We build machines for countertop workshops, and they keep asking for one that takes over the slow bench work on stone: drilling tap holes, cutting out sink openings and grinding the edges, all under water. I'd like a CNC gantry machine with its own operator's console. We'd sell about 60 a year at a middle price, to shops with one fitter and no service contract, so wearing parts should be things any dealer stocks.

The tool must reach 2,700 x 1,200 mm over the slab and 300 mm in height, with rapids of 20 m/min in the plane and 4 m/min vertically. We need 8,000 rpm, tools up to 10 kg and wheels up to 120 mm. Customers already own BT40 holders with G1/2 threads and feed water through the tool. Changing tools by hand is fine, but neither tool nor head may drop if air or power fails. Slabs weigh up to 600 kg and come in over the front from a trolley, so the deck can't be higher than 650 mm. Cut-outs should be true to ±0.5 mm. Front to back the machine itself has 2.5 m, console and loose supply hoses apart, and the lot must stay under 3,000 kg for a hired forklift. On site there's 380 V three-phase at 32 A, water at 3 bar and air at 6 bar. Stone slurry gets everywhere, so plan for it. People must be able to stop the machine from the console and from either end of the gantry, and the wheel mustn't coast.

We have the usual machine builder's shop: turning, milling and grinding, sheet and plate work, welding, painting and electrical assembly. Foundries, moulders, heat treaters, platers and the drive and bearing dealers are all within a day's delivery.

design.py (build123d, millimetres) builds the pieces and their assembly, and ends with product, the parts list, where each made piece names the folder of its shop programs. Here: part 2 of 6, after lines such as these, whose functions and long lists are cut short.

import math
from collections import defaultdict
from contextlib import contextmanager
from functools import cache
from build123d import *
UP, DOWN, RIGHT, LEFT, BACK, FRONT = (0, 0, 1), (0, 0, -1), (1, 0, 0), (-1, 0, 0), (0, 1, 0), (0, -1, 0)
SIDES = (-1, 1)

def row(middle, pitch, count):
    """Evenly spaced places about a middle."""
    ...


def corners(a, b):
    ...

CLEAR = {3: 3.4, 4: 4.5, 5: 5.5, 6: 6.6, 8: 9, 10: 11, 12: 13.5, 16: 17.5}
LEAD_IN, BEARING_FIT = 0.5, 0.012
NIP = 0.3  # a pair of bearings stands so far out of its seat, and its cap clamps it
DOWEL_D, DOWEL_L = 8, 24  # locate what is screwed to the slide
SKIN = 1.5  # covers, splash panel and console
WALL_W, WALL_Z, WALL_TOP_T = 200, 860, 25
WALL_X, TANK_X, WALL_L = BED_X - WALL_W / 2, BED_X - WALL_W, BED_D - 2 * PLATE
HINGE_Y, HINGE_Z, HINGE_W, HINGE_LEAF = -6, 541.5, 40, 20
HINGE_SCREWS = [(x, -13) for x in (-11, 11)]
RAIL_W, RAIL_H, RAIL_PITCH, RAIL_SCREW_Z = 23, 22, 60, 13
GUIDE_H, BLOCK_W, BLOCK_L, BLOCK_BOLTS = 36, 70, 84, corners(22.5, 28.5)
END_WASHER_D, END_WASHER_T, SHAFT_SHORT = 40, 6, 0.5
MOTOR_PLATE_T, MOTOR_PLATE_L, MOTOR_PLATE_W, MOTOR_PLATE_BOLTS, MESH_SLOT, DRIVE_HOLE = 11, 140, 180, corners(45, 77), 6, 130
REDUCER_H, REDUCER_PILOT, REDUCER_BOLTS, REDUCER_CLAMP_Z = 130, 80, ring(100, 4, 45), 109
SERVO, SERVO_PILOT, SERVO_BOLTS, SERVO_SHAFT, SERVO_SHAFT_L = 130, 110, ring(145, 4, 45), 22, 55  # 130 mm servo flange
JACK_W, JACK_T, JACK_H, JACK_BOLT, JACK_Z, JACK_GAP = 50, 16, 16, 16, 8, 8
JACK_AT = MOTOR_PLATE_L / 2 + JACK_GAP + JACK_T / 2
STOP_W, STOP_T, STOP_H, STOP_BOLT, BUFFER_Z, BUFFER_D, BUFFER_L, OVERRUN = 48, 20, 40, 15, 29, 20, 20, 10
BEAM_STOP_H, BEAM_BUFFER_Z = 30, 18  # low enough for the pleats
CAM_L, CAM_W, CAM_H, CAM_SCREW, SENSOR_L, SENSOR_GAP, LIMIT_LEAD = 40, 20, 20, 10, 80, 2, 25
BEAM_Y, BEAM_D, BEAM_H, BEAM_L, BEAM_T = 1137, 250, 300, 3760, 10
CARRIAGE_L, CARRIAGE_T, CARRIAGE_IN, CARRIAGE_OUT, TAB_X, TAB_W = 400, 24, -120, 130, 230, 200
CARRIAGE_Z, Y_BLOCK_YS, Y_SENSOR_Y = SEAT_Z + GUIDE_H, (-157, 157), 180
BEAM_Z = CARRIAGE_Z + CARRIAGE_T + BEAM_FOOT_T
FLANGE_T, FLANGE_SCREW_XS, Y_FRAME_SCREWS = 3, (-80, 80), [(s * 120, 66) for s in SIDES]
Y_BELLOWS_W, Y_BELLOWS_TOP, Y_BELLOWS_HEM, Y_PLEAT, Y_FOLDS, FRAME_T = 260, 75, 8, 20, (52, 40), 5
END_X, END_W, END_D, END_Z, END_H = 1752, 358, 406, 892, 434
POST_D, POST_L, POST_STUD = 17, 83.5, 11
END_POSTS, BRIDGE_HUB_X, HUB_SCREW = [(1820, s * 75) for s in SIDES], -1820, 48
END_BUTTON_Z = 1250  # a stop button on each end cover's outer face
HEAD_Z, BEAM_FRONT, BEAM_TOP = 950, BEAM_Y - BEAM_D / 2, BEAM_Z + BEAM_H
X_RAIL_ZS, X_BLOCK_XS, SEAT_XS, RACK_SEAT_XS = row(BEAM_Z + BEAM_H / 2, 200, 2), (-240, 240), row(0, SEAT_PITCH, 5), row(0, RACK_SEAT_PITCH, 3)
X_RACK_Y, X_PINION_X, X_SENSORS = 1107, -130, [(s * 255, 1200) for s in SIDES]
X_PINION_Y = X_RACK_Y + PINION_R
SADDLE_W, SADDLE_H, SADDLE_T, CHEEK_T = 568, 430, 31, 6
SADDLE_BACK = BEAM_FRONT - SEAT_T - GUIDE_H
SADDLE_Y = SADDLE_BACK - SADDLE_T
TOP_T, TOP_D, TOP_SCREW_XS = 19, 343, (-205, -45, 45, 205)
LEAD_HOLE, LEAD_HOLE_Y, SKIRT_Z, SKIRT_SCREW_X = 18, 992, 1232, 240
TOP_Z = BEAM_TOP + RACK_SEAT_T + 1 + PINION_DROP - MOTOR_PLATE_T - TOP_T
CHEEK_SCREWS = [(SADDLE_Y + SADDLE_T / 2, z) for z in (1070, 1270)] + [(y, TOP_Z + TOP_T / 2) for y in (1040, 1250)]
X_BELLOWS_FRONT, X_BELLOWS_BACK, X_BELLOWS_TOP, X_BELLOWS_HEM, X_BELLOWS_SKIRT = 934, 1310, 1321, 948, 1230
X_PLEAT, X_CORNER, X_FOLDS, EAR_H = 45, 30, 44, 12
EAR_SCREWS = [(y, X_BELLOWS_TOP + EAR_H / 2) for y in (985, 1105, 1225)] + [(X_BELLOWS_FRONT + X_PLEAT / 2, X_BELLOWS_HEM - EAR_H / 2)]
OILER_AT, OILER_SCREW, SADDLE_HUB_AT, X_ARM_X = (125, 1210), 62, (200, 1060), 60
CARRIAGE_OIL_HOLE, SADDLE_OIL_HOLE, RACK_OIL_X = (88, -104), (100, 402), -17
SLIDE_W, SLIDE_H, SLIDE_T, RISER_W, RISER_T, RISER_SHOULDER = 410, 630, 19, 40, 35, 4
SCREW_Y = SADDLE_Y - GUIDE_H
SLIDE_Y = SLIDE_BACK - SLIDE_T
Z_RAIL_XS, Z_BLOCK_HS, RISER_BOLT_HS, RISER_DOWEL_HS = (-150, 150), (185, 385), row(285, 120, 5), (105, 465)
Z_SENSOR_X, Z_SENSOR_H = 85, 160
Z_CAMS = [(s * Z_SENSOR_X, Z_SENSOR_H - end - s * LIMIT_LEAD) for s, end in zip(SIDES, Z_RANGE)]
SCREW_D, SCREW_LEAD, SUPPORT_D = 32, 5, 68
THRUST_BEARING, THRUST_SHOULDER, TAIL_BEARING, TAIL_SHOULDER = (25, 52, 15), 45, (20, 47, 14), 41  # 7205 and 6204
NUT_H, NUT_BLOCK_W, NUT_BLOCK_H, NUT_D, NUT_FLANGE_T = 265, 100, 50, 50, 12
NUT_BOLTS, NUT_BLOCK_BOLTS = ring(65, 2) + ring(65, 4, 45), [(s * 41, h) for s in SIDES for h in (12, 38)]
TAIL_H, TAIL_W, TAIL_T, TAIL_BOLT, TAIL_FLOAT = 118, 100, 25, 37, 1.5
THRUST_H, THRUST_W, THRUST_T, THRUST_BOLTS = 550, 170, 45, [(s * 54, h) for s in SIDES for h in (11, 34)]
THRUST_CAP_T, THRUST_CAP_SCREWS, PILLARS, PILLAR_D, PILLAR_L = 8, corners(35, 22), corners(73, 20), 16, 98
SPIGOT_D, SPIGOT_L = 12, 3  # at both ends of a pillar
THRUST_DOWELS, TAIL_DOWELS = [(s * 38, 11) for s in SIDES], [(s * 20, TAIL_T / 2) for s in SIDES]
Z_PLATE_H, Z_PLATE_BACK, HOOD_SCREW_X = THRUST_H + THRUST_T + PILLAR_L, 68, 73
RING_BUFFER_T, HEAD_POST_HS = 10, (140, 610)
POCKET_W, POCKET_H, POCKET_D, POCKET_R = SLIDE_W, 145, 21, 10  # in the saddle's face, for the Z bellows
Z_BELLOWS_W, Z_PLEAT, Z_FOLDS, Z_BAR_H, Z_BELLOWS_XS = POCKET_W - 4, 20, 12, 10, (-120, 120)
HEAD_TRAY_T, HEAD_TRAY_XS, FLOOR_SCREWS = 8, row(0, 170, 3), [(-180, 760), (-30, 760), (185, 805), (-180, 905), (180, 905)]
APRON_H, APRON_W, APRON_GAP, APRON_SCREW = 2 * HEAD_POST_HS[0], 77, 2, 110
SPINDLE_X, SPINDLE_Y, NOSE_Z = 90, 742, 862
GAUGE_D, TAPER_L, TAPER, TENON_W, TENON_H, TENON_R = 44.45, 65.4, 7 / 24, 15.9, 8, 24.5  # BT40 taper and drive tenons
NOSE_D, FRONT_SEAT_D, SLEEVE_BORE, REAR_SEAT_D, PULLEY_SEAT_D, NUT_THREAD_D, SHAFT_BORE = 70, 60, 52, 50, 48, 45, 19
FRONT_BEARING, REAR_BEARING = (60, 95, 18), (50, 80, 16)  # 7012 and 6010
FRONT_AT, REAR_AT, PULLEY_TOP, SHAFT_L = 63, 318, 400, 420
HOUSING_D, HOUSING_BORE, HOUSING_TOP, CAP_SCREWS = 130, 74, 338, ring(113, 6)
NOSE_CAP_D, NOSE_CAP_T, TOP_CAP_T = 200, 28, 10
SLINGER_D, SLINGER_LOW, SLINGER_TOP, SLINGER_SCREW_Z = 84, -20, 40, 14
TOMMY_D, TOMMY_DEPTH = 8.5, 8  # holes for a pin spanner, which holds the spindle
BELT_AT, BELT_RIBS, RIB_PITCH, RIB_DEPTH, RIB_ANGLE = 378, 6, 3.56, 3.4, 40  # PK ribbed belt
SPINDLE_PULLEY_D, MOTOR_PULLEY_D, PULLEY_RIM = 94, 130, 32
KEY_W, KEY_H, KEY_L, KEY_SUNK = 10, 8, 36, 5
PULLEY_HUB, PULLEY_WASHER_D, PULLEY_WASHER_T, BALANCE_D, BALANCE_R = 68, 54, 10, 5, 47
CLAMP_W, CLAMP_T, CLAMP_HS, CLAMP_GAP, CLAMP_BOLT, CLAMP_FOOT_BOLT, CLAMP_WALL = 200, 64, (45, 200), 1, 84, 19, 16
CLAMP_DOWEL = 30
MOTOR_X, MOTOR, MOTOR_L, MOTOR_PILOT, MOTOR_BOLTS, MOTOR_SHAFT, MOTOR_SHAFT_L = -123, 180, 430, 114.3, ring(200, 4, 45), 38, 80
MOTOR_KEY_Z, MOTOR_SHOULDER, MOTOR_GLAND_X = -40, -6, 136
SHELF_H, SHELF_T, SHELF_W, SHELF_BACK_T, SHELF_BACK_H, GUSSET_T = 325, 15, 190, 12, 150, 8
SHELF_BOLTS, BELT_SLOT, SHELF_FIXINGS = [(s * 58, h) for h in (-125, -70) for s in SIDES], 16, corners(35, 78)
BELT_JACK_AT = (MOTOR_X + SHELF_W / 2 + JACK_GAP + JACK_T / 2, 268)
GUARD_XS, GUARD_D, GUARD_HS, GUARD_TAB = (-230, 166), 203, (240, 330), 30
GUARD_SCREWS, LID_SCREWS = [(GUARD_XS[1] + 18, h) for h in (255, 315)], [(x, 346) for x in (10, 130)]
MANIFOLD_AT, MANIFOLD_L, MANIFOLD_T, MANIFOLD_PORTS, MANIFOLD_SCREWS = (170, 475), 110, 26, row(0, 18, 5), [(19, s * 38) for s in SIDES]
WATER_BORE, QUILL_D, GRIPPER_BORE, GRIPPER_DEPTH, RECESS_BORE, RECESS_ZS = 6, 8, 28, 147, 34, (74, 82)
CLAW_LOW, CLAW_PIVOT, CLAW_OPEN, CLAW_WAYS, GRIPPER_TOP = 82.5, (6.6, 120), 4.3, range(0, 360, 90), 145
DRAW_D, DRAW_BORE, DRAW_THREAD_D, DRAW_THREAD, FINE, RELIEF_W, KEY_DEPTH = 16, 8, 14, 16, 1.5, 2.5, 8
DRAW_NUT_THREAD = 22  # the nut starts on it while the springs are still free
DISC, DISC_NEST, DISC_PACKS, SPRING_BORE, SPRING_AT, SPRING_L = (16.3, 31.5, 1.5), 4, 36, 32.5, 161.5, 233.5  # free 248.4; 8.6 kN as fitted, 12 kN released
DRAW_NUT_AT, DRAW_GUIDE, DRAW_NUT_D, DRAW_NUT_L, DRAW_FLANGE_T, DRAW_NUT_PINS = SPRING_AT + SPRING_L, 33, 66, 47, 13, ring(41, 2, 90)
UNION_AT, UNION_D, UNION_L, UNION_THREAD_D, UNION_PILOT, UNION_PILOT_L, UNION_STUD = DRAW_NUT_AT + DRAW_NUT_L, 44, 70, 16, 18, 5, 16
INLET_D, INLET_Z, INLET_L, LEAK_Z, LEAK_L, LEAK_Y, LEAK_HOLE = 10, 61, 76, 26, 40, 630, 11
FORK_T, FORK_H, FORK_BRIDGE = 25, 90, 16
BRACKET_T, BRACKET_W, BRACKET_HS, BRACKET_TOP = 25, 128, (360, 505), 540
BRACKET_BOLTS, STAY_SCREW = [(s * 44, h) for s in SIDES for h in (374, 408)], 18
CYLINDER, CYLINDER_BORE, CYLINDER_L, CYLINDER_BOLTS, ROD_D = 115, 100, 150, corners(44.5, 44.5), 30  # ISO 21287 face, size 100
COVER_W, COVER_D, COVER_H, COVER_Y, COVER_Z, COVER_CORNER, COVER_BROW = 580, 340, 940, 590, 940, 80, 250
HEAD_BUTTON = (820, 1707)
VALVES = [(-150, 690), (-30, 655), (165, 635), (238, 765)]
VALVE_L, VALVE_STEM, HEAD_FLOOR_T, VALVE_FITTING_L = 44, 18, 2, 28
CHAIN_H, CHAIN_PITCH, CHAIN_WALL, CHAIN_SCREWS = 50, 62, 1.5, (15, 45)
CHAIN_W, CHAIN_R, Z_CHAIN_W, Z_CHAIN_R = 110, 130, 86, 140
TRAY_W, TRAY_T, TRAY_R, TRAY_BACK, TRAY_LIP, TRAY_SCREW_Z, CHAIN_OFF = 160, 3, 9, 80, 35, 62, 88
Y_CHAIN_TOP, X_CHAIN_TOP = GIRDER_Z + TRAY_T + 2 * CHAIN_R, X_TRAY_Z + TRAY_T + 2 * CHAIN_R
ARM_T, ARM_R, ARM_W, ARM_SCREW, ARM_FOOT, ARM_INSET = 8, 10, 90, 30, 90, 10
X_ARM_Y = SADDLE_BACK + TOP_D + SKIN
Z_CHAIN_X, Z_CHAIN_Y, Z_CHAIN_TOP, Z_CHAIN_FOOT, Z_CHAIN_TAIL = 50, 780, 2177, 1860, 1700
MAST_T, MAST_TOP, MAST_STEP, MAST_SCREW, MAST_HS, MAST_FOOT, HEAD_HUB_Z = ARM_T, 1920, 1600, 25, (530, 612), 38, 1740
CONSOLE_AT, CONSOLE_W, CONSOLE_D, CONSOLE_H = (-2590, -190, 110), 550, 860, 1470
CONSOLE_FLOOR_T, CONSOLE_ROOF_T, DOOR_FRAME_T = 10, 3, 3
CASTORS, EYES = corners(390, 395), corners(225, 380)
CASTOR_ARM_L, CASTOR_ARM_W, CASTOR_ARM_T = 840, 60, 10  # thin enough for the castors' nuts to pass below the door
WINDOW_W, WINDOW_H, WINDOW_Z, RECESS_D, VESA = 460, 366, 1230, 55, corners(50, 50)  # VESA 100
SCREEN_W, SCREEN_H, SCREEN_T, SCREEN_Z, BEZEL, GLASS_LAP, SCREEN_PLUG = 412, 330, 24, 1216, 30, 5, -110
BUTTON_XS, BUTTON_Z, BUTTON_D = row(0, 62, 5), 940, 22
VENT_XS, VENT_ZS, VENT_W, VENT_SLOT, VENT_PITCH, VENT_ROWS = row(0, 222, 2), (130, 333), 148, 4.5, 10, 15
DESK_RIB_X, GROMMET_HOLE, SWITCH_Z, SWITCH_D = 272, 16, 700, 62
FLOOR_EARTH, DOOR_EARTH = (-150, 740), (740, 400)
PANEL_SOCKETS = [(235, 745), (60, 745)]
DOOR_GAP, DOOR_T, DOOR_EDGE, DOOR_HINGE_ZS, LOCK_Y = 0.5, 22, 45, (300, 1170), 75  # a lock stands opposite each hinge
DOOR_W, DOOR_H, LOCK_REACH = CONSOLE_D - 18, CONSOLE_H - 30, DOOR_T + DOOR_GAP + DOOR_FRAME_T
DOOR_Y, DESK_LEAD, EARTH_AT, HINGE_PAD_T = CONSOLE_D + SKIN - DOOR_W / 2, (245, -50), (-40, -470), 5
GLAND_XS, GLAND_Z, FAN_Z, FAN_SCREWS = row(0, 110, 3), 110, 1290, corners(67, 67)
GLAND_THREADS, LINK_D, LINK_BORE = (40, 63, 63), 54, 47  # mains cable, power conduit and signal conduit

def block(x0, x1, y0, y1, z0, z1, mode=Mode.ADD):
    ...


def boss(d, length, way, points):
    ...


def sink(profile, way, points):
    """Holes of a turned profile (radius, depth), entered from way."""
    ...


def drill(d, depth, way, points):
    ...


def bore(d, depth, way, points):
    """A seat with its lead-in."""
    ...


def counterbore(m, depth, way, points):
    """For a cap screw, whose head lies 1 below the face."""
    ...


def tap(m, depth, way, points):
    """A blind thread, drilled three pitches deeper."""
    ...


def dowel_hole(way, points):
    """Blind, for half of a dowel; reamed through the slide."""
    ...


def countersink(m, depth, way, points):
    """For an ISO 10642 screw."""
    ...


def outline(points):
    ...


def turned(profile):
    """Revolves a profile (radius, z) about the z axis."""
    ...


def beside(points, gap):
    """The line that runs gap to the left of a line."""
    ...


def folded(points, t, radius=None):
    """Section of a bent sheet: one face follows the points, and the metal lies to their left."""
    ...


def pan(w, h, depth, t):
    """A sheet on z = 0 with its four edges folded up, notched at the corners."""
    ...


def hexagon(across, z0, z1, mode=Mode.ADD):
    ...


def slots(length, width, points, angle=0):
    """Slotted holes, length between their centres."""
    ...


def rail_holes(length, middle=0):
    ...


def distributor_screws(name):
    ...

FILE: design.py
def bellows_flange(inner, inside):
    """Outline of the plates that hold the X bellows, about the beam's middle and foot; their inner edge rises at inner, and goes on along inside."""
    top, front, low = X_BELLOWS_TOP + EAR_H, X_BELLOWS_FRONT - 2, X_BELLOWS_HEM - EAR_H
    edge = [(X_BELLOWS_BACK, X_BELLOWS_SKIRT), (X_BELLOWS_BACK, top), (front, top), (front, low), (inner, low)]
    return outline([(y - BEAM_Y, z - BEAM_Z) for y, z in edge + inside])


def make_beam_flange():
    back, radius = BEAM_Y + BEAM_D / 2, 12
    with BuildPart() as flange:
        inside = [(BEAM_FRONT, BEAM_TOP - radius), (BEAM_FRONT + radius, BEAM_TOP), (back, BEAM_TOP), (back, X_BELLOWS_SKIRT)]
        extrude(Plane.YZ * bellows_flange(BEAM_FRONT, inside), CHEEK_T / 2, both=True)
        drill(5, CHEEK_T, RIGHT, [(CHEEK_T / 2, y - BEAM_Y, z - BEAM_Z) for y, z in EAR_SCREWS])
    return flange.part


def make_motor_plate():
    """Its slots set the mesh."""
    with BuildPart() as plate:
        block(-MOTOR_PLATE_L / 2, MOTOR_PLATE_L / 2, -MOTOR_PLATE_W / 2, MOTOR_PLATE_W / 2, 0, MOTOR_PLATE_T)
        bore(REDUCER_PILOT, MOTOR_PLATE_T, UP, [(0, 0, MOTOR_PLATE_T)])
        drill(CLEAR[10], MOTOR_PLATE_T, UP, [(x, y, MOTOR_PLATE_T) for x, y in REDUCER_BOLTS])
        extrude(slots(MESH_SLOT, CLEAR[8], MOTOR_PLATE_BOLTS), MOTOR_PLATE_T, mode=Mode.SUBTRACT)
    return plate.part


def make_jack_block():
    with BuildPart() as jack:
        block(-JACK_T / 2, JACK_T / 2, -JACK_W / 2, JACK_W / 2, 0, JACK_H)
        drill(CLEAR[6], JACK_H, UP, [(0, s * JACK_BOLT, JACK_H) for s in SIDES])
        drill(8, JACK_T, RIGHT, [(JACK_T / 2, 0, JACK_Z)])
    return jack.part


def make_cover_post():
    with BuildPart() as post:
        hexagon(POST_D, 0, POST_L)
        turned([(0, 0), (3, 0), (3, -2), (4, -2), (4, 1 - POST_STUD), (3, -POST_STUD), (0, -POST_STUD)])
        tap(6, 12, UP, [(0, 0, POST_L)])
    return post.part


def make_end_cover():
    with BuildPart() as cover:
        extrude(folded([(0, -END_D / 2), (END_W, -END_D / 2), (END_W, END_D / 2), (0, END_D / 2)], SKIN), END_H - SKIN, dir=UP)
        block(0, WALL_X + Y_BELLOWS_W / 2 + 2 - END_X, -END_D, END_D, 0, WALL_Z + Y_BELLOWS_TOP - END_Z, Mode.SUBTRACT)  # sits on the carriage flanges
        drill(BUTTON_D + 0.5, SKIN, RIGHT, [(END_W, 0, END_BUTTON_Z - END_Z)])
    return cover.part


def make_end_cover_lid():
    with BuildPart() as lid:
        with BuildSketch() as sketch:
            Rectangle(END_W, END_D, align=(Align.MIN, Align.CENTER))
            fillet(sketch.vertices().group_by(Axis.X)[-1], 2 * SKIN)
        extrude(amount=SKIN)
        drill(CLEAR[6], SKIN, UP, [(x - END_X, y, SKIN) for x, y in END_POSTS])
    return lid.part


def chain_arm(height, foot, chain_screws):
    """Hangs from the edge of a plate and holds a chain's moving end under its foot, which points to +y."""
    with BuildPart() as arm:
        extrude(Plane.YZ * folded([(0, height + 10), (0, 0), (foot, 0)], ARM_T, ARM_R), ARM_W / 2, both=True)
        drill(CLEAR[8], ARM_T, FRONT, [(s * ARM_SCREW, 0, height) for s in SIDES])
        drill(CLEAR[5], ARM_T, DOWN, [(x, y, 0) for x, y in chain_screws])
    return arm.part


def make_y_chain_arm():
    return chain_arm(CARRIAGE_Z + CARRIAGE_T / 2 - Y_CHAIN_TOP, ARM_FOOT, [(0, ARM_INSET + u) for u in CHAIN_SCREWS])


def make_x_chain_arm():
    across = BEAM_Y + BEAM_D / 2 + CHAIN_OFF - X_ARM_Y
    return chain_arm(TOP_Z + TOP_T / 2 - X_CHAIN_TOP, ARM_FOOT + 15, [(u - ARM_SCREW, across) for u in CHAIN_SCREWS])


# ---------------------------------------------------------------- Saddle and Z slide

def make_saddle():
    with BuildPart() as plate:
        block(-SADDLE_W / 2, SADDLE_W / 2, 0, SADDLE_T, 0, SADDLE_H)
        with BuildSketch(Plane.XZ):
            RectangleRounded(POCKET_W, 2 * POCKET_H, POCKET_R)
        extrude(amount=POCKET_D, dir=BACK, mode=Mode.SUBTRACT)
        drill(4, SADDLE_T, BACK, [(x, SADDLE_T, POCKET_H - Z_BAR_H / 2) for x in Z_BELLOWS_XS])
        drill(LEAD_HOLE, SADDLE_T, FRONT, [(s * SADDLE_OIL_HOLE[0], 0, SADDLE_OIL_HOLE[1]) for s in SIDES])
        counterbore(8, SADDLE_T, FRONT, [(x + u, 0, z - HEAD_Z + v) for x in X_BLOCK_XS for z in X_RAIL_ZS for u, v in BLOCK_BOLTS])
        counterbore(8, SADDLE_T, FRONT, [(x, 0, TOP_Z + TOP_T / 2 - HEAD_Z) for x in TOP_SCREW_XS])
        counterbore(8, SADDLE_T, BACK, [(x + v, SADDLE_T, h + u) for x in Z_RAIL_XS for h in Z_BLOCK_HS for u, v in BLOCK_BOLTS])
        counterbore(8, SADDLE_T, BACK, [(x, SADDLE_T, NUT_H + h) for x, h in NUT_BLOCK_BOLTS])
        drill(12, SADDLE_T, FRONT, [(s * Z_SENSOR_X, 0, Z_SENSOR_H) for s in SIDES])
        for s, way in zip(SIDES, (LEFT, RIGHT)):
            tap(6, 12, way, [(s * SADDLE_W / 2, y - SADDLE_Y, z - HEAD_Z) for y, z in CHEEK_SCREWS[:2]])
    return plate.part


def make_saddle_top():
    y0, mid = SADDLE_BACK, TOP_T / 2
    with BuildPart() as plate:
        block(-SADDLE_W / 2, SADDLE_W / 2, 0, TOP_D, 0, TOP_T)
        drill(DRIVE_HOLE, TOP_T, UP, [(X_PINION_X, X_PINION_Y - y0, TOP_T)])
        drill(8, TOP_T, UP, [(X_PINION_X + v, X_PINION_Y - y0 + u, TOP_T) for u, v in MOTOR_PLATE_BOLTS])
        drill(6, TOP_T, UP, [(X_PINION_X + s * JACK_BOLT, X_PINION_Y + JACK_AT - y0, TOP_T) for s in SIDES])
        drill(12, TOP_T, UP, [(x, y - y0, TOP_T) for x, y in X_SENSORS])
        drill(8, TOP_T, UP, [(Z_CHAIN_X + s * MAST_SCREW, Z_CHAIN_Y + 2 * Z_CHAIN_R + MAST_FOOT - y0, TOP_T) for s in SIDES])
        drill(6, TOP_T, UP, [(OILER_AT[0] + s * OILER_SCREW, OILER_AT[1] - y0, TOP_T) for s in SIDES])
        drill(5, TOP_T, UP, [(SADDLE_HUB_AT[0], SADDLE_HUB_AT[1] + s * HUB_SCREW - y0, TOP_T) for s in SIDES])
        drill(LEAD_HOLE, TOP_T, UP, [(s * Z_SENSOR_X, LEAD_HOLE_Y - y0, TOP_T) for s in SIDES])
        drill(CLEAR[5], TOP_T, UP, [(RACK_OIL_X, X_RACK_Y - y0, TOP_T)])
        drill(5, TOP_T, UP, [(x, y - y0, TOP_T) for x, y in distributor_screws("Saddle distributor")])
        tap(8, 18, FRONT, [(x, 0, mid) for x in TOP_SCREW_XS])
        tap(6, 12, BACK, [(s * SKIRT_SCREW_X, TOP_D, mid) for s in SIDES])
        tap(8, 14, BACK, [(X_ARM_X + s * ARM_SCREW, TOP_D, mid) for s in SIDES])
        for s, way in zip(SIDES, (LEFT, RIGHT)):
            tap(6, 12, way, [(s * SADDLE_W / 2, y - y0, mid) for y, z in CHEEK_SCREWS[2:]])
    return plate.part


def make_saddle_skirt():
    """Closes the saddle's rear against fingers and slurry; about the middle of the saddle top's rear edge."""
    low, inward = SKIRT_Z - TOP_Z - TOP_T / 2, BEAM_Y + BEAM_D / 2 + 4 - SADDLE_BACK - TOP_D
    with BuildPart() as skirt:
        extrude(Plane.YZ * folded([(0, TOP_T / 2), (0, low), (inward, low)], SKIN), SADDLE_W / 2 - 1, both=True)
        drill(CLEAR[6], SKIN, FRONT, [(s * SKIRT_SCREW_X, 0, 0) for s in SIDES])
        drill(CLEAR[8], SKIN, FRONT, [(X_ARM_X + s * ARM_SCREW, 0, 0) for s in SIDES])
    return skirt.part


def make_right_cheek():
    """Braces the saddle's top, holds a bellows and meets the buffer with its tongue."""
    front, top, back, middle = X_BELLOWS_FRONT + X_PLEAT, X_BELLOWS_TOP - X_PLEAT, X_BELLOWS_BACK - X_PLEAT, BEAM_Z + BEAM_H / 2
    tongue = BEAM_FRONT - BEAM_BUFFER_Z + BUFFER_D / 2
    inside = [(front, middle - 40), (tongue, middle - 20), (tongue, middle + 20), (front, middle + 40), (front, top), (back, top), (back, X_BELLOWS_SKIRT)]
    with BuildPart() as cheek:
        extrude(Plane.YZ * bellows_flange(front, inside), CHEEK_T / 2, both=True)
        drill(5, CHEEK_T, RIGHT, [(CHEEK_T / 2, y - BEAM_Y, z - BEAM_Z) for y, z in EAR_SCREWS])
        countersink(6, CHEEK_T, RIGHT, [(CHEEK_T / 2, y - BEAM_Y, z - BEAM_Z) for y, z in CHEEK_SCREWS])
    return cheek.part


def make_left_cheek():
    with BuildPart() as cheek:
        add(mirror(make_right_cheek(), Plane.YZ, mode=Mode.PRIVATE))
    return cheek.part


def make_saddle_mast():
    """Holds the fixed end of the Z chain."""
    foot = TOP_Z + TOP_T
    with BuildPart() as mast:
        extrude(Plane.YZ * folded([(0, Z_CHAIN_TAIL + 60 - foot), (0, 0), (MAST_FOOT + 22, 0)], MAST_T, ARM_R), Z_CHAIN_W / 2, both=True)
        drill(CLEAR[8], MAST_T, DOWN, [(s * MAST_SCREW, MAST_FOOT, 0) for s in SIDES])
        drill(CLEAR[5], MAST_T, FRONT, [(0, 0, Z_CHAIN_TAIL + u - foot) for u in CHAIN_SCREWS])
    return mast.part


SLIDE_DOWELS = {  # on its back and on its face
    BACK: [(x, h) for x in Z_RAIL_XS for h in RISER_DOWEL_HS] + [(x, THRUST_H + h) for x, h in THRUST_DOWELS] + [(x, TAIL_H + h) for x, h in TAIL_DOWELS],
    FRONT: [(SPINDLE_X + s * CLAMP_DOWEL, h) for s in SIDES for h in CLAMP_HS],
}


def make_slide():
    t = SLIDE_T
    with BuildPart() as plate:
        block(-SLIDE_W / 2, SLIDE_W / 2, 0, t, 0, SLIDE_H)
        counterbore(8, t, FRONT, [(x, 0, h) for x in Z_RAIL_XS for h in RISER_BOLT_HS])
        counterbore(8, t, FRONT, [(x, 0, THRUST_H + h) for x, h in THRUST_BOLTS] + [(s * TAIL_BOLT, 0, TAIL_H + TAIL_T / 2) for s in SIDES])
        drill(10, t, FRONT, [(SPINDLE_X + u, 0, h + v) for h in CLAMP_HS for u, v in corners(CLAMP_BOLT, CLAMP_FOOT_BOLT)])
        drill(10, t, FRONT, [(MOTOR_X + x, 0, SHELF_H + h) for x, h in SHELF_BOLTS])
        drill(8, t, FRONT, [(Z_CHAIN_X + s * MAST_SCREW, 0, h) for s in SIDES for h in MAST_HS])
        drill(6, t, FRONT, [(BELT_JACK_AT[0], 0, BELT_JACK_AT[1] + s * JACK_BOLT) for s in SIDES])
        drill(6, t, FRONT, [(MANIFOLD_AT[0] + u, 0, MANIFOLD_AT[1] + v) for u, v in MANIFOLD_SCREWS])
        drill(5, t, FRONT, [(x, 0, h + s * CAM_SCREW) for x, h in Z_CAMS for s in SIDES])
        drill(10, t, FRONT, [(SPINDLE_X + x, 0, h) for x, h in BRACKET_BOLTS])
        drill(DOWEL_D, t, FRONT, [(x, 0, h) for spots in SLIDE_DOWELS.values() for x, h in spots])
        tap(6, 12, DOWN, [(x, t / 2, 0) for x in HEAD_TRAY_XS])
        drill(5, t, FRONT, [(x, 0, h) for x, h in GUARD_SCREWS + LID_SCREWS])
        for s, way in zip(SIDES, (LEFT, RIGHT)):
            tap(8, 12, way, [(s * SLIDE_W / 2, t / 2, h) for h in HEAD_POST_HS])
            tap(5, 10, way, [(s * SLIDE_W / 2, t / 2, h) for h in row(APRON_H / 2, 2 * APRON_SCREW, 2)])
    return plate.part


def make_riser():
    """The rail lies against its shoulder."""
    with BuildPart() as riser:
        block(-RISER_W / 2, RISER_W / 2, 0, RISER_T, 0, SLIDE_H)
        block(-RISER_W / 2, -RAIL_W / 2, RISER_T, RISER_T + RISER_SHOULDER, 0, SLIDE_H)
        tap(8, 18, FRONT, [(0, 0, h) for h in RISER_BOLT_HS])
        dowel_hole(FRONT, [(0, 0, h) for h in RISER_DOWEL_HS])
        tap(6, 14, BACK, [(0, RISER_T, h) for h in rail_holes(SLIDE_H, SLIDE_H / 2)])
    return riser.part


def make_thrust_block():
    """Seat of two 7205 bearings, about the ball screw's axis."""
    with BuildPart() as seat:
        block(-THRUST_W / 2, THRUST_W / 2, -RISER_T, SUPPORT_D - RISER_T, 0, THRUST_T)
        bore(THRUST_BEARING[1], 2 * THRUST_BEARING[2] - NIP, UP, [(0, 0, THRUST_T)])
        drill(THRUST_SHOULDER, THRUST_T, UP, [(0, 0, THRUST_T)])
        tap(6, 14, UP, [(x, y, THRUST_T) for x, y in THRUST_CAP_SCREWS])
        tap(8, 24, UP, [(x, y, THRUST_T) for x, y in PILLARS])
        drill(SPIGOT_D, SPIGOT_L + 0.5, UP, [(x, y, THRUST_T) for x, y in PILLARS])
        tap(8, 18, FRONT, [(x, -RISER_T, h) for x, h in THRUST_BOLTS])
        dowel_hole(FRONT, [(x, -RISER_T, h) for x, h in THRUST_DOWELS])
    return seat.part


def make_thrust_cap():
    with BuildPart() as cap:
        with BuildSketch():
            RectangleRounded(94, 64, 6)
            Circle(THRUST_SHOULDER / 2, mode=Mode.SUBTRACT)
        extrude(amount=THRUST_CAP_T)
        drill(CLEAR[6], THRUST_CAP_T, UP, [(x, y, THRUST_CAP_T) for x, y in THRUST_CAP_SCREWS])
    return cap.part


def make_tail_block():
    """Seat of a 6204 bearing, which floats."""
    with BuildPart() as seat:
        block(-TAIL_W / 2, TAIL_W / 2, -RISER_T, SUPPORT_D - RISER_T, 0, TAIL_T)
        bore(TAIL_BEARING[1], TAIL_BEARING[2] + TAIL_FLOAT, UP, [(0, 0, TAIL_T)])
        drill(TAIL_SHOULDER, TAIL_T, UP, [(0, 0, TAIL_T)])
        tap(8, 18, FRONT, [(s * TAIL_BOLT, -RISER_T, TAIL_T / 2) for s in SIDES])
        dowel_hole(FRONT, [(x, -RISER_T, h) for x, h in TAIL_DOWELS])
    return seat.part


def make_nut_block():
    """It finds its place on the screw, and is tightened on the bench with the slide run down to the thrust block."""
    with BuildPart() as housing:
        block(-NUT_BLOCK_W / 2, NUT_BLOCK_W / 2, GUIDE_H - SUPPORT_D, GUIDE_H, 0, NUT_BLOCK_H)
        bore(NUT_D, NUT_BLOCK_H, UP, [(0, 0, NUT_BLOCK_H)])
        tap(8, 16, UP, [(x, y, NUT_BLOCK_H) for x, y in NUT_BOLTS])
        tap(8, 16, BACK, [(x, GUIDE_H, h) for x, h in NUT_BLOCK_BOLTS])
    return housing.part


def make_ring_buffer():
    with BuildPart() as buffer:
        turned([(18, 0), (30, 0), (30, RING_BUFFER_T), (18, RING_BUFFER_T)])
    return buffer.part


def make_pillar():
    """Its spigots centre the motor's plate over the thrust bearings."""
    inner, r, spigot, c = CLEAR[8] / 2, PILLAR_D / 2, (SPIGOT_D - 0.03) / 2, LEAD_IN
    end = [(inner, -SPIGOT_L), (spigot - c, -SPIGOT_L), (spigot, c - SPIGOT_L), (spigot, 0), (r, 0)]
    with BuildPart() as pillar:
        turned(end + [(x, PILLAR_L - z) for x, z in end[::-1]])
    return pillar.part


def make_z_motor_plate():
    t = MOTOR_PLATE_T
    with BuildPart() as plate:
        block(-THRUST_W / 2, THRUST_W / 2, -SERVO / 2, Z_PLATE_BACK, 0, t)
        bore(SERVO_PILOT, t, UP, [(0, 0, t)])
        drill(8, t, UP, [(x, y, t) for x, y in SERVO_BOLTS])
        drill(CLEAR[8], t, UP, [(x, y, t) for x, y in PILLARS])
        drill(SPIGOT_D, SPIGOT_L + 0.5, DOWN, [(x, y, 0) for x, y in PILLARS])
        tap(5, 11, BACK, [(s * HOOD_SCREW_X, Z_PLATE_BACK, t / 2) for s in SIDES])
    return plate.part


def make_head_mast():
    """Carries the moving end of the Z chain above the cover."""
    out, low = Z_CHAIN_Y - SLIDE_Y, MAST_HS[0] - 18
    with BuildPart() as mast:
        section = folded([(0, low), (0, MAST_STEP - HEAD_Z), (out, MAST_STEP - HEAD_Z), (out, MAST_TOP - HEAD_Z)], MAST_T, ARM_R)
        extrude(Plane.YZ * section, Z_CHAIN_W / 2, both=True)
        drill(CLEAR[8], MAST_T, BACK, [(s * MAST_SCREW, 0, h) for s in SIDES for h in MAST_HS])
        drill(CLEAR[5], MAST_T, BACK, [(0, out, Z_CHAIN_FOOT + u - HEAD_Z) for u in CHAIN_SCREWS])
        drill(5, MAST_T, BACK, [(0, out, HEAD_HUB_Z + s * HUB_SCREW - HEAD_Z) for s in SIDES])
    return mast.part


def make_head_tray():
    """Shuts the Z ways from below, from the spindle to the bellows, and carries the head's floor; about the slide's foot."""
    front, back = SPINDLE_Y - SLIDE_Y, SADDLE_Y + POCKET_D - 0.5 - SLIDE_Y
    with BuildPart() as plate:
        block(-Z_BELLOWS_W / 2, Z_BELLOWS_W / 2, front, back, -HEAD_TRAY_T, 0)
        drill(HOUSING_D + 2, HEAD_TRAY_T, UP, [(SPINDLE_X, front, 0)])
        countersink(6, HEAD_TRAY_T, DOWN, [(x, SLIDE_T / 2, -HEAD_TRAY_T) for x in HEAD_TRAY_XS])
        drill(CLEAR[4], HEAD_TRAY_T, UP, [(x, back - Z_PLEAT / 2, 0) for x in Z_BELLOWS_XS])
        drill(5, HEAD_TRAY_T, UP, [(x, y - SLIDE_Y, 0) for x, y in FLOOR_SCREWS])
    return plate.part


def make_way_apron():
    """Shuts the Z ways from the side, and the cover's back beside the bellows; about the middle of its front edge."""
    back = SADDLE_Y - APRON_GAP - SLIDE_Y
    with BuildPart() as apron:
        extrude(folded([(APRON_W, back), (0, back), (0, 0)], SKIN), APRON_H / 2, both=True)
        block(0, SKIN, 0, SLIDE_T + 1, -11, 11, Mode.SUBTRACT)  # passes a cover post
        drill(CLEAR[5], SKIN, LEFT, [(0, SLIDE_T / 2, s * APRON_SCREW) for s in SIDES])
    return apron.part


# ---------------------------------------------------------------- Spindle and its belt drive

def stepped(start, steps):
    """Outside of a shaft from steps (diameter, top), with a lead-in wherever it steps down."""
    points, z = [], start
    for (d, top), (after, _) in zip(steps, [*steps[1:], (0, 0)]):
        edge = LEAD_IN * (d - after > 2)
        points += [(d / 2, z), (d / 2, top - edge)] + [(d / 2 - edge, top)] * bool(edge)
        z = top
    return points


def key_shape(height):
    """A parallel key (DIN 6885 A) along z, standing out along +x."""
    with BuildPart() as key:
        with BuildSketch(Plane.YZ):
            SlotOverall(KEY_L, KEY_W, rotation=90)
        extrude(amount=height)
    return key.part

def make_spindle_shaft():
    """Its bore holds the taper, the gripper with a recess for the open claws, the disc springs and the draw nut. Two keys keep it in balance."""
    seats = [(NOSE_D, FRONT_AT), (FRONT_SEAT_D + BEARING_FIT, FRONT_AT + 2 * FRONT_BEARING[2] - 1), (SLEEVE_BORE - 0.1, REAR_AT - 6),
             (REAR_SEAT_D + BEARING_FIT, REAR_AT + REAR_BEARING[2] - 1), (PULLEY_SEAT_D - 0.03, PULLEY_TOP - 6), (NUT_THREAD_D - 2.4, PULLEY_TOP - 2), (NUT_THREAD_D, SHAFT_L)]
    guide, (low, high), ramp = DRAW_NUT_AT - 10, RECESS_ZS, (RECESS_BORE - GRIPPER_BORE) / 2
    inside = [(DRAW_GUIDE + 2 * LEAD_IN, SHAFT_L), (DRAW_GUIDE, SHAFT_L - LEAD_IN), (DRAW_GUIDE, guide), (SPRING_BORE, guide), (SPRING_BORE, SPRING_AT), (SHAFT_BORE, SPRING_AT),
              (SHAFT_BORE, GRIPPER_DEPTH), (GRIPPER_BORE, GRIPPER_DEPTH), (GRIPPER_BORE, high + ramp), (RECESS_BORE, high), (RECESS_BORE, low), (GRIPPER_BORE, low),
              (GRIPPER_BORE, (GAUGE_D - GRIPPER_BORE) / TAPER), (GAUGE_D, 0)]
    with BuildPart() as shaft:
        turned([*stepped(-TENON_H, seats), *[(d / 2, z) for d, z in inside], (TENON_R, 0), (TENON_R, -TENON_H)])
        for s, way in zip(SIDES, (LEFT, RIGHT)):
            block(-NOSE_D, NOSE_D, s * TENON_W / 2, s * NOSE_D, -TENON_H, 0, Mode.SUBTRACT)
            drill(TOMMY_D, TOMMY_DEPTH, way, [(s * NOSE_D / 2, 0, SLINGER_SCREW_Z)])
        with Locations((0, 0, BELT_AT - 10)), PolarLocations(PULLEY_SEAT_D / 2 - KEY_SUNK, 2):
            add(key_shape(KEY_H), mode=Mode.SUBTRACT)
    return shaft.part


def make_spindle_housing():
    """The front bearings stop on a shoulder; the rear one floats."""
    r, length, c = HOUSING_D / 2, HOUSING_TOP - FRONT_AT, LEAD_IN
    front, rear, deep, low = FRONT_BEARING[1] / 2, REAR_BEARING[1] / 2, 2 * FRONT_BEARING[2], REAR_AT - FRONT_AT - 3
    with BuildPart() as housing:
        turned([(front + c, NIP), (r - c, NIP), (r, NIP + c), (r, length - c), (r - c, length), (rear + c, length), (rear, length - c), (rear, low), (HOUSING_BORE / 2, low),
                (HOUSING_BORE / 2, deep + 3), (front - 5, deep + 3), (front - 5, deep), (front, deep), (front, NIP + c)])
        tap(6, 14, DOWN, [(x, y, NIP) for x, y in CAP_SCREWS])
        tap(6, 14, UP, [(x, y, length) for x, y in CAP_SCREWS])
    return housing.part


def make_nose_cap():
    """Clamps the front bearings' outer rings; its recess and the slinger make the labyrinth."""
    r, t, gap, lap = NOSE_CAP_D / 2, NOSE_CAP_T, NOSE_D / 2 + 0.5, SLINGER_TOP + 1 - (FRONT_AT - NOSE_CAP_T)
    with BuildPart() as cap:
        turned([(SLINGER_D / 2 + 1, 0), (68, 0), (r, t - 14), (r, t - 1), (r - 1, t), (42.5, t), (42.5, t - 1), (gap, t - 1), (gap, lap), (SLINGER_D / 2 + 1, lap)])
        counterbore(6, t, DOWN, [(x, y, 0) for x, y in CAP_SCREWS])
    return cap.part


def make_top_cap():
    r, gap = HOUSING_D / 2, 30
    with BuildPart() as cap:
        turned([(gap, 0), (REAR_BEARING[1] / 2 - 0.03, 0), (REAR_BEARING[1] / 2 - 0.03, 2), (r, 2), (r, TOP_CAP_T + 1), (r - 1, TOP_CAP_T + 2), (gap, TOP_CAP_T + 2)])
        drill(CLEAR[6], TOP_CAP_T, UP, [(x, y, TOP_CAP_T + 2) for x, y in CAP_SCREWS])
    return cap.part


def make_slinger():
    inner, r, h = NOSE_D / 2 + 0.03, SLINGER_D / 2, SLINGER_TOP - SLINGER_LOW
    with BuildPart() as collar:
        turned([(inner, 0), (r - 3, 0), (r, 3), (r, h - LEAD_IN), (r - LEAD_IN, h), (inner + LEAD_IN, h), (inner, h - LEAD_IN)])
        for s in SIDES:
            drill(6, 9, (0, s, 0), [(0, s * r, SLINGER_SCREW_Z - SLINGER_LOW)])
            drill(TOMMY_D, 9, (s, 0, 0), [(s * r, 0, SLINGER_SCREW_Z - SLINGER_LOW)])
    return collar.part


def make_bearing_sleeve():
    """Sets the inner rings apart."""
    inner, length = SLEEVE_BORE / 2, REAR_AT - FRONT_AT - 2 * FRONT_BEARING[2]
    with BuildPart() as sleeve:
        turned([(inner + LEAD_IN, 0), *stepped(0, [(68, length - 8), (59, length)]), (inner, length), (inner, LEAD_IN)])
    return sleeve.part


def ribs(radius, middle):
    """The grooves of a ribbed pulley, or the ribs of its belt, from low to high."""
    tip = 0.3
    mouth = tip + RIB_DEPTH * math.tan(math.radians(RIB_ANGLE / 2))
    return [p for z in row(middle, RIB_PITCH, BELT_RIBS) for p in ((radius, z - mouth), (radius - RIB_DEPTH, z - tip), (radius - RIB_DEPTH, z + tip), (radius, z + mouth))]


def keyway(bore_d, length, side=1):
    block(0, side * (bore_d / 2 + KEY_H - KEY_SUNK + 0.3), -KEY_W / 2, KEY_W / 2, 0, length, Mode.SUBTRACT)


def make_spindle_pulley():
    foot = REAR_AT + REAR_BEARING[2]
    inner, r, mid, top = PULLEY_SEAT_D / 2, SPINDLE_PULLEY_D / 2, BELT_AT - foot, PULLEY_TOP - foot
    with BuildPart() as pulley:
        turned([(inner + LEAD_IN, 0), (29.5, 0), (29.5, mid - PULLEY_RIM / 2), (r, mid - PULLEY_RIM / 2), *ribs(r, mid), (r, top - 1), (r - 1, top), (inner, top), (inner, LEAD_IN)])
        for s in SIDES:
            keyway(PULLEY_SEAT_D, top, s)
    return pulley.part


MOTOR_PULLEY_Z = -MOTOR_SHAFT_L - SHAFT_SHORT  # from the motor's face
MOTOR_BELT_AT = NOSE_Z + BELT_AT - HEAD_Z - SHELF_H - SHELF_T - MOTOR_PULLEY_Z


def make_motor_pulley():
    """An end washer clamps it to the shaft's shoulder; the hole in its rim balances the empty ends of the keyway."""
    inner, hub, r, top = MOTOR_SHAFT / 2, PULLEY_HUB / 2, MOTOR_PULLEY_D / 2, MOTOR_SHOULDER - MOTOR_PULLEY_Z
    low, high = row(MOTOR_BELT_AT, PULLEY_RIM, 2)
    with BuildPart() as pulley:
        turned([(inner, 0), (hub, 0), (hub, low), (r - 1, low), (r, low + 1), *ribs(r, MOTOR_BELT_AT), (r, high), (hub, high), (hub, top), (inner + LEAD_IN, top), (inner, top - LEAD_IN)])
        keyway(MOTOR_SHAFT, top)
        drill(BALANCE_D, PULLEY_RIM, UP, [(-BALANCE_R, 0, high)])
    return pulley.part


def make_pulley_washer():
    with BuildPart() as washer:
        boss(PULLEY_WASHER_D, PULLEY_WASHER_T, UP, [(0, 0, 0)])
        countersink(12, PULLEY_WASHER_T, UP, [(0, 0, PULLEY_WASHER_T)])
    return washer.part


def make_draw_tube():
    """Carries the pull and the water. Both ends are M14 x 1.5, right-hand, and are screwed home to their shoulders with sealant; a key in its hexagon holds it."""
    r, root, length = DRAW_THREAD_D / 2, DRAW_THREAD_D / 2 - 1.1, DRAW_NUT_AT - GRIPPER_TOP
    end = lambda reach: [(DRAW_BORE / 2, -reach), (r - 1, -reach), (r, 1 - reach), (r, -RELIEF_W), (root, -RELIEF_W), (root, 0), (DRAW_D / 2, 0)]
    with BuildPart() as tube:
        turned(end(DRAW_THREAD) + [(x, length - z) for x, z in end(DRAW_NUT_THREAD)[::-1]])
        hexagon(DRAW_BORE, length + DRAW_NUT_THREAD - KEY_DEPTH, length + DRAW_NUT_THREAD, Mode.SUBTRACT)
    return tube.part


def make_draw_nut():
    """Loads the springs, slides in the shaft's guide and centres the rotary union by its pilot (M16 x 1.5, left-hand)."""
    spigot, r, top, under, c = (DRAW_GUIDE - 0.04) / 2, DRAW_NUT_D / 2, DRAW_NUT_L, DRAW_NUT_L - DRAW_FLANGE_T, LEAD_IN
    port, deep = top - UNION_STUD - 2.5, DRAW_NUT_THREAD + 2.5
    inside = [(UNION_PILOT + 2 * c, top), (UNION_PILOT, top - c), (UNION_PILOT, top - UNION_PILOT_L - 1), (UNION_THREAD_D, top - UNION_PILOT_L - 1), (UNION_THREAD_D, port),
              (UNION_THREAD_D - FINE, port), (UNION_THREAD_D - FINE, port - 3), (DRAW_THREAD_D - FINE, port - 3), (DRAW_THREAD_D - FINE, deep), (DRAW_THREAD_D, deep), (DRAW_THREAD_D, 0)]
    with BuildPart() as nut:
        turned([(spigot - c, 0), (spigot, c), (spigot, under), (r, under), (r, top - c), (r - c, top), *[(d / 2, z) for d, z in inside]])
        drill(CLEAR[6], DRAW_FLANGE_T, UP, [(x, y, top) for x, y in DRAW_NUT_PINS])  # for a pin spanner
    return nut.part


def make_pusher_fork():
    """Straddles the rotary union and presses on the draw nut's flange; it stands clear while the spindle turns."""
    with BuildPart() as fork:
        with BuildSketch(Plane.XZ):
            Rectangle(DRAW_NUT_D, FORK_H, align=(Align.CENTER, Align.MIN))
            RectangleRounded(UNION_D + 4, 2 * (FORK_H - FORK_BRIDGE), 4, mode=Mode.SUBTRACT)
        extrude(amount=FORK_T / 2, both=True)
        countersink(8, FORK_BRIDGE, DOWN, [(0, 0, FORK_H - FORK_BRIDGE)])
    return fork.part


def make_cylinder_shelf():
    """About the spindle's axis, its top on z = 0; its window keeps the fork from turning."""
    half, t = BRACKET_W / 2, BRACKET_T
    with BuildPart() as shelf:
        block(-half, half, -half, SLIDE_Y - SPINDLE_Y - t, -t, 0)
        block(-DRAW_NUT_D / 2 - 0.5, DRAW_NUT_D / 2 + 0.5, -FORK_T / 2 - 0.5, FORK_T / 2 + 0.5, -t, 0, Mode.SUBTRACT)
        drill(ROD_D + 4, t, UP, [(0, 0, 0)])
        drill(CLEAR[10], t, UP, [(x, y, 0) for x, y in CYLINDER_BOLTS])
        tap(5, 11, FRONT, [(s * STAY_SCREW, -half, -t / 2) for s in SIDES])
    return shelf.part


def make_cylinder_back():
    """Its heel, above the shelf, bears on the slide when the cylinder pushes."""
    with BuildPart() as back:
        block(-BRACKET_W / 2, BRACKET_W / 2, -BRACKET_T, 0, *BRACKET_HS)
        drill(CLEAR[10], BRACKET_T, BACK, [(x, 0, h) for x, h in BRACKET_BOLTS])
    return back.part


def clamp_half(way, depth):
    with BuildSketch() as half:
        Polygon((-CLAMP_W / 2, way * CLAMP_GAP / 2), (CLAMP_W / 2, way * CLAMP_GAP / 2), (CLAMP_W / 2, way * depth), (-CLAMP_W / 2, way * depth), align=None)
        if way < 0:
            chamfer(half.vertices().group_by(Axis.Y)[0], 5)
        Circle(HOUSING_D / 2, mode=Mode.SUBTRACT)
    return half.sketch


def make_clamp_base():
    depth = SLIDE_Y - SPINDLE_Y
    with BuildPart() as base:
        extrude(clamp_half(1, depth), CLAMP_T / 2, both=True)
        counterbore(10, depth, FRONT, [(x, CLAMP_GAP / 2, z) for x, z in corners(CLAMP_BOLT, CLAMP_FOOT_BOLT)])
        tap(10, 22, FRONT, [(s * CLAMP_BOLT, CLAMP_GAP / 2, 0) for s in SIDES])
        dowel_hole(BACK, [(s * CLAMP_DOWEL, depth, 0) for s in SIDES])
    return base.part


def make_clamp_cap():
    depth = HOUSING_D / 2 + CLAMP_WALL
    with BuildPart() as cap:
        extrude(clamp_half(-1, depth), CLAMP_T / 2, both=True)
        counterbore(10, depth, FRONT, [(s * CLAMP_BOLT, -depth, 0) for s in SIDES])
    return cap.part


def make_motor_shelf():
    with BuildPart() as shelf:
        block(-SHELF_W / 2, SHELF_W / 2, -SHELF_W / 2, SLIDE_Y - SPINDLE_Y, 0, SHELF_T)
        bore(MOTOR_PILOT, SHELF_T, UP, [(0, 0, SHELF_T)])
        drill(12, SHELF_T, UP, [(x, y, SHELF_T) for x, y in MOTOR_BOLTS])
        drill(CLEAR[6], SHELF_T, UP, [(x, y, SHELF_T) for x, y in SHELF_FIXINGS])  # hold it on the mill
    return shelf.part


def make_shelf_back():
    """Its slots tension the belt."""
    with BuildPart() as back:
        block(-SHELF_W / 2, SHELF_W / 2, -SHELF_BACK_T, 0, -SHELF_BACK_H, 0)
        extrude(Plane.XZ * slots(BELT_SLOT, CLEAR[10], SHELF_BOLTS), SHELF_BACK_T, both=True, mode=Mode.SUBTRACT)
    return back.part


def make_shelf_gusset():
    with BuildPart() as gusset:
        extrude(Plane.YZ * outline([(0, -8), (-8, 0), (-130, 0), (-130, -15), (-15, -110), (0, -110)]), GUSSET_T / 2, both=True)
    return gusset.part


def make_belt_guard():
    """Front and sides, about the slide's face; it draws off forward."""
    (left, right), (low, top) = GUARD_XS, GUARD_HS
    with BuildPart() as guard:
        extrude(Plane.XY.offset(low) * folded([(right + GUARD_TAB, 0), (right, 0), (right, -GUARD_D), (left, -GUARD_D), (left, -2)], SKIN), top - low, dir=UP)
        drill(CLEAR[5], SKIN, BACK, [(x, 0, h) for x, h in GUARD_SCREWS])
    return guard.part


def make_belt_guard_floor():
    """Slotted for the spindle's housing, and notched for the motor's gusset."""
    (left, right), back, gap = GUARD_XS, -JACK_H - 2, 0.1
    with BuildPart() as floor:
        with BuildSketch() as sketch:
            Polygon((left + gap, gap - GUARD_D), (right - gap, gap - GUARD_D), (right - gap, back), (left + 33, back), (left + 33, -62), (left + gap, -62), align=None)
            fillet(sketch.vertices().group_by(Axis.Y)[0], 2)
            with Locations((SPINDLE_X, SPINDLE_Y - SLIDE_Y + GUARD_D / 2)):
                SlotCenterToCenter(GUARD_D, HOUSING_D + 4, rotation=90, mode=Mode.SUBTRACT)
        extrude(amount=SKIN)
    return floor.part


def make_belt_lid():
    """Covers the spindle's pulley; it lifts off over the draw nut."""
    top, left, right = GUARD_HS[1], MOTOR_X + SHELF_W / 2 + BELT_SLOT / 2 + 4, GUARD_XS[1] + SKIN
    with BuildPart() as lid:
        extrude(Plane.YZ.offset(left) * folded([(-GUARD_D - SKIN, top), (0, top), (0, top + 26)], SKIN), right - left, dir=RIGHT)
        drill(DRAW_NUT_D + 4, SKIN, DOWN, [(SPINDLE_X, SPINDLE_Y - SLIDE_Y, top)])
        drill(CLEAR[5], SKIN, BACK, [(x, 0, h) for x, h in LID_SCREWS])
    return lid.part


def make_union_stay():
    """A fork about the rotary union's inlet pipe: it keeps the body from turning and lets it float. About the shelf's top front edge."""
    pipe = UNION_AT + INLET_Z - BRACKET_TOP
    with BuildPart() as stay:
        with BuildSketch(Plane.XZ):
            Rectangle(2 * STAY_SCREW + 16, 18 - pipe, align=(Align.CENTER, Align.MAX))
            with Locations((0, pipe - 11)):
                SlotCenterToCenter(30, INLET_D + 2, rotation=90, mode=Mode.SUBTRACT)
        extrude(amount=FLANGE_T)
        drill(CLEAR[5], FLANGE_T, BACK, [(s * STAY_SCREW, 0, -BRACKET_T / 2) for s in SIDES])
    return stay.part


def make_water_manifold():
    """One gallery: the inlet on top, five outlets in front, all M10 x 1."""
    half = MANIFOLD_L / 2
    with BuildPart() as manifold:
        block(-14, 28, -MANIFOLD_T, 0, -half, half)
        sink([(5, 0), (5, 10), (4.5, 10), (4.5, half + 44), (0, half + 45.6)], UP, [(0, -9, half)])
        sink([(5, 0), (5, 9), (4.5, 9), (4.5, 14), (0, 15.6)], FRONT, [(0, -MANIFOLD_T, z - 2) for z in MANIFOLD_PORTS])
        drill(CLEAR[6], MANIFOLD_T, BACK, [(u, 0, v) for u, v in MANIFOLD_SCREWS])
    return manifold.part


# ---------------------------------------------------------------- Head cover, about the middle of its front lower edge

COVER_PLAN = [(-COVER_W / 2, COVER_D), (-COVER_W / 2, COVER_CORNER), (COVER_CORNER - COVER_W / 2, 0),
              (COVER_W / 2 - COVER_CORNER, 0), (COVER_W / 2, COVER_CORNER), (COVER_W / 2, COVER_D)]


def make_head_cover():
    brow, front, clear = COVER_H - COVER_BROW, COVER_W / 2 - COVER_CORNER, 3
    with BuildPart() as cover:
        extrude(folded(COVER_PLAN, SKIN), COVER_H, dir=UP)
        block(-front - 0.5, front + 0.5, -1, 10, brow, COVER_H, Mode.SUBTRACT)
        slant = COVER_CORNER * math.sqrt(2) - clear
        for s in SIDES:  # the corner facets run up to a point under the sloping brow
            facet = Plane((s * front, 0, 0), x_dir=(s, 1, 0), z_dir=(1, -s, 0))
            extrude(facet * outline([(0, brow), (clear, brow), (slant, COVER_H), (0, COVER_H)]), 2 * SKIN, both=True, mode=Mode.SUBTRACT)
        for s, way in zip(SIDES, (LEFT, RIGHT)):
            drill(CLEAR[6], SKIN, way, [(s * COVER_W / 2, SLIDE_Y + SLIDE_T / 2 - COVER_Y, HEAD_Z + h - COVER_Z) for h in HEAD_POST_HS])
        drill(BUTTON_D + 0.5, SKIN, RIGHT, [(COVER_W / 2, HEAD_BUTTON[0] - COVER_Y, HEAD_BUTTON[1] - COVER_Z)])
    return cover.part


def make_head_roof():
    """The sloping brow and the top in one sheet, welded into the cover."""
    brow, inside, start = COVER_H - COVER_BROW, COVER_W / 2 - SKIN - 0.1, SKIN + 0.1
    slope = math.hypot(COVER_CORNER - start, COVER_BROW)
    with BuildPart() as roof:
        extrude(Plane.YZ * folded([(COVER_D, COVER_H), (COVER_CORNER, COVER_H), (start, brow)], SKIN), inside, both=True)
        face = Plane((0, start, brow), x_dir=RIGHT, z_dir=(0, -COVER_BROW, COVER_CORNER - start))
        low, neck = COVER_W / 2 - COVER_CORNER - 0.8, inside - 2
        for s in SIDES:
            extrude(face * outline([(s * low, -1), (s * neck, slope - 4), (s * COVER_W, slope - 4), (s * COVER_W, -1)]), 2 * SKIN, both=True, mode=Mode.SUBTRACT)
            block(s * neck, s * COVER_W, COVER_CORNER - 6, COVER_CORNER + 5, COVER_H - 8, COVER_H, Mode.SUBTRACT)
        block(Z_CHAIN_X - Z_CHAIN_W / 2 - 4, Z_CHAIN_X + Z_CHAIN_W / 2 + 4, Z_CHAIN_Y - COVER_Y - 20, COVER_D, COVER_H - SKIN, COVER_H, Mode.SUBTRACT)
    return roof.part


def make_head_floor():
    """Carries the valves, and is screwed under the tray, so that their tubes are joined before the cover goes on."""
    plan, t = beside(COVER_PLAN, SKIN + 0.5), HEAD_FLOOR_T
    with BuildPart() as floor:
        with BuildSketch():
            Polygon(*plan, align=None)
            with Locations((SPINDLE_X, SPINDLE_Y - COVER_Y + COVER_D / 2)):
                SlotCenterToCenter(COVER_D, HOUSING_D + 2, rotation=90, mode=Mode.SUBTRACT)
        extrude(amount=t)
        drill(12.5, t, UP, [(x, y - COVER_Y, t) for x, y in VALVES])
        drill(CLEAR[5], t, UP, [(x, y - COVER_Y, t) for x, y in FLOOR_SCREWS])
        drill(LEAK_HOLE, t, UP, [(SPINDLE_X, LEAK_Y - COVER_Y, t)])  # for the union's leak tube
    return floor.part


def make_head_back():
    """Closes the cover behind the Z motor."""
    half, hood, back = COVER_W / 2 - SKIN - 1, THRUST_W / 2 + 15, SCREW_Y + Z_PLATE_BACK + SKIN - COVER_Y - COVER_D
    low = Z_PLATE_H - 20
    with BuildPart() as sheet:
        section = folded([(-half, -SKIN), (-hood, -SKIN), (-hood, back - SKIN), (hood, back - SKIN), (hood, -SKIN), (half, -SKIN)], SKIN)
        extrude(section, COVER_Z + COVER_H - 2 * SKIN - HEAD_Z - low, dir=UP)
        drill(CLEAR[5], SKIN, BACK, [(s * HOOD_SCREW_X, back, Z_PLATE_H + MOTOR_PLATE_T / 2 - low) for s in SIDES])
    return sheet.part


# ---------------------------------------------------------------- Console

def make_console_shell():
    """Front, right side and rear."""
    half = CONSOLE_W / 2
    with BuildPart() as shell:
        extrude(folded([(-half, 0), (half, 0), (half, CONSOLE_D), (-half, CONSOLE_D)], SKIN), CONSOLE_H, dir=UP)
        block(SKIN - WINDOW_W / 2, WINDOW_W / 2 - SKIN, 0, SKIN, WINDOW_Z + SKIN - WINDOW_H / 2, WINDOW_Z + WINDOW_H / 2 - SKIN, Mode.SUBTRACT)
        vents = [(x, z) for x in VENT_XS for middle in VENT_ZS for z in row(middle, VENT_PITCH, VENT_ROWS)]
        extrude(Plane.XZ * slots(VENT_W - VENT_SLOT, VENT_SLOT, vents), SKIN, both=True, mode=Mode.SUBTRACT)
        drill(BUTTON_D + 0.5, SKIN, FRONT, [(x, 0, BUTTON_Z) for x in BUTTON_XS] + [(x, 0, z) for x, z in PANEL_SOCKETS])
        for x, m in zip(GLAND_XS, GLAND_THREADS):
            drill(m + 0.5, SKIN, BACK, [(x, CONSOLE_D, GLAND_Z)])
        drill(BUTTON_D + 0.5, SKIN, BACK, [(GLAND_XS[0], CONSOLE_D, SWITCH_Z)])
        block(-62, 62, CONSOLE_D - SKIN, CONSOLE_D, FAN_Z - 62, FAN_Z + 62, Mode.SUBTRACT)
        drill(CLEAR[4], SKIN, BACK, [(x, CONSOLE_D, FAN_Z + z) for x, z in FAN_SCREWS])
        drill(CLEAR[4], SKIN, BACK, [(-half - DOOR_GAP / 2 - v, CONSOLE_D, z + u) for z in DOOR_HINGE_ZS for u, v in HINGE_SCREWS])
    return shell.part


def console_plan():
    with BuildSketch() as plan:
        with Locations(((DOOR_FRAME_T - SKIN) / 2, 0)):
            RectangleRounded(CONSOLE_W - SKIN - DOOR_FRAME_T, CONSOLE_D - 2 * SKIN, 2)
    return plan.sketch


def make_castor_arm():
    """Lies under the console's floor; its ends stand out on both sides and carry a castor each."""
    with BuildPart() as arm:
        with BuildSketch():
            RectangleRounded(CASTOR_ARM_L, CASTOR_ARM_W, 15)
        extrude(amount=CASTOR_ARM_T)
        drill(CLEAR[12], CASTOR_ARM_T, DOWN, [(s * CASTORS[-1][0], 0, 0) for s in SIDES])
    return arm.part


def make_console_floor():  # stands on the castor arms
    with BuildPart() as floor:
        extrude(console_plan(), CONSOLE_FLOOR_T)
        drill(5, CONSOLE_FLOOR_T, DOWN, [(FLOOR_EARTH[0], FLOOR_EARTH[1] - CONSOLE_D / 2, 0)])
    return floor.part


def make_console_roof():
    with BuildPart() as roof:
        extrude(console_plan(), CONSOLE_ROOF_T)
        drill(CLEAR[8], CONSOLE_ROOF_T, DOWN, [(x, y, 0) for x, y in EYES])
    return roof.part


def make_door_frame():
    with BuildPart() as frame:
        with BuildSketch(Plane.YZ):
            Rectangle(CONSOLE_D - 2 * SKIN, CONSOLE_H)
            RectangleRounded(CONSOLE_D - 2 * DOOR_EDGE, CONSOLE_H - 2 * DOOR_EDGE, 10, mode=Mode.SUBTRACT)
        extrude(amount=DOOR_FRAME_T)
    return frame.part


def make_console_door():
    """About the middle of its outer face, x toward the hinges."""
    with BuildPart() as door:
        pan(DOOR_W, DOOR_H, DOOR_T, SKIN)
        drill(BUTTON_D + 0.5, SKIN, DOWN, [(LOCK_Y - DOOR_Y, z - CONSOLE_H / 2, 0) for z in DOOR_HINGE_ZS])
        drill(CLEAR[5], SKIN, DOWN, [(DOOR_EARTH[0] - DOOR_Y, DOOR_EARTH[1] - CONSOLE_H / 2, 0)])
    return door.part


def make_hinge_pad():
    with BuildPart() as pad:
        block(-HINGE_W / 2, HINGE_W / 2, -8, 8, 0, HINGE_PAD_T)
        drill(4, HINGE_PAD_T, DOWN, [(u, 0, 0) for u, _ in HINGE_SCREWS])
    return pad.part


def make_screen_recess():
    with BuildPart() as recess:
        pan(WINDOW_W, WINDOW_H, RECESS_D, SKIN)
        drill(CLEAR[4], SKIN, DOWN, [(x, SCREEN_Z - WINDOW_Z + y, 0) for x, y in VESA])
        drill(50, SKIN, DOWN, [(0, SCREEN_Z - WINDOW_Z + SCREEN_PLUG, 0)])  # for the screen's lead
    return recess.part
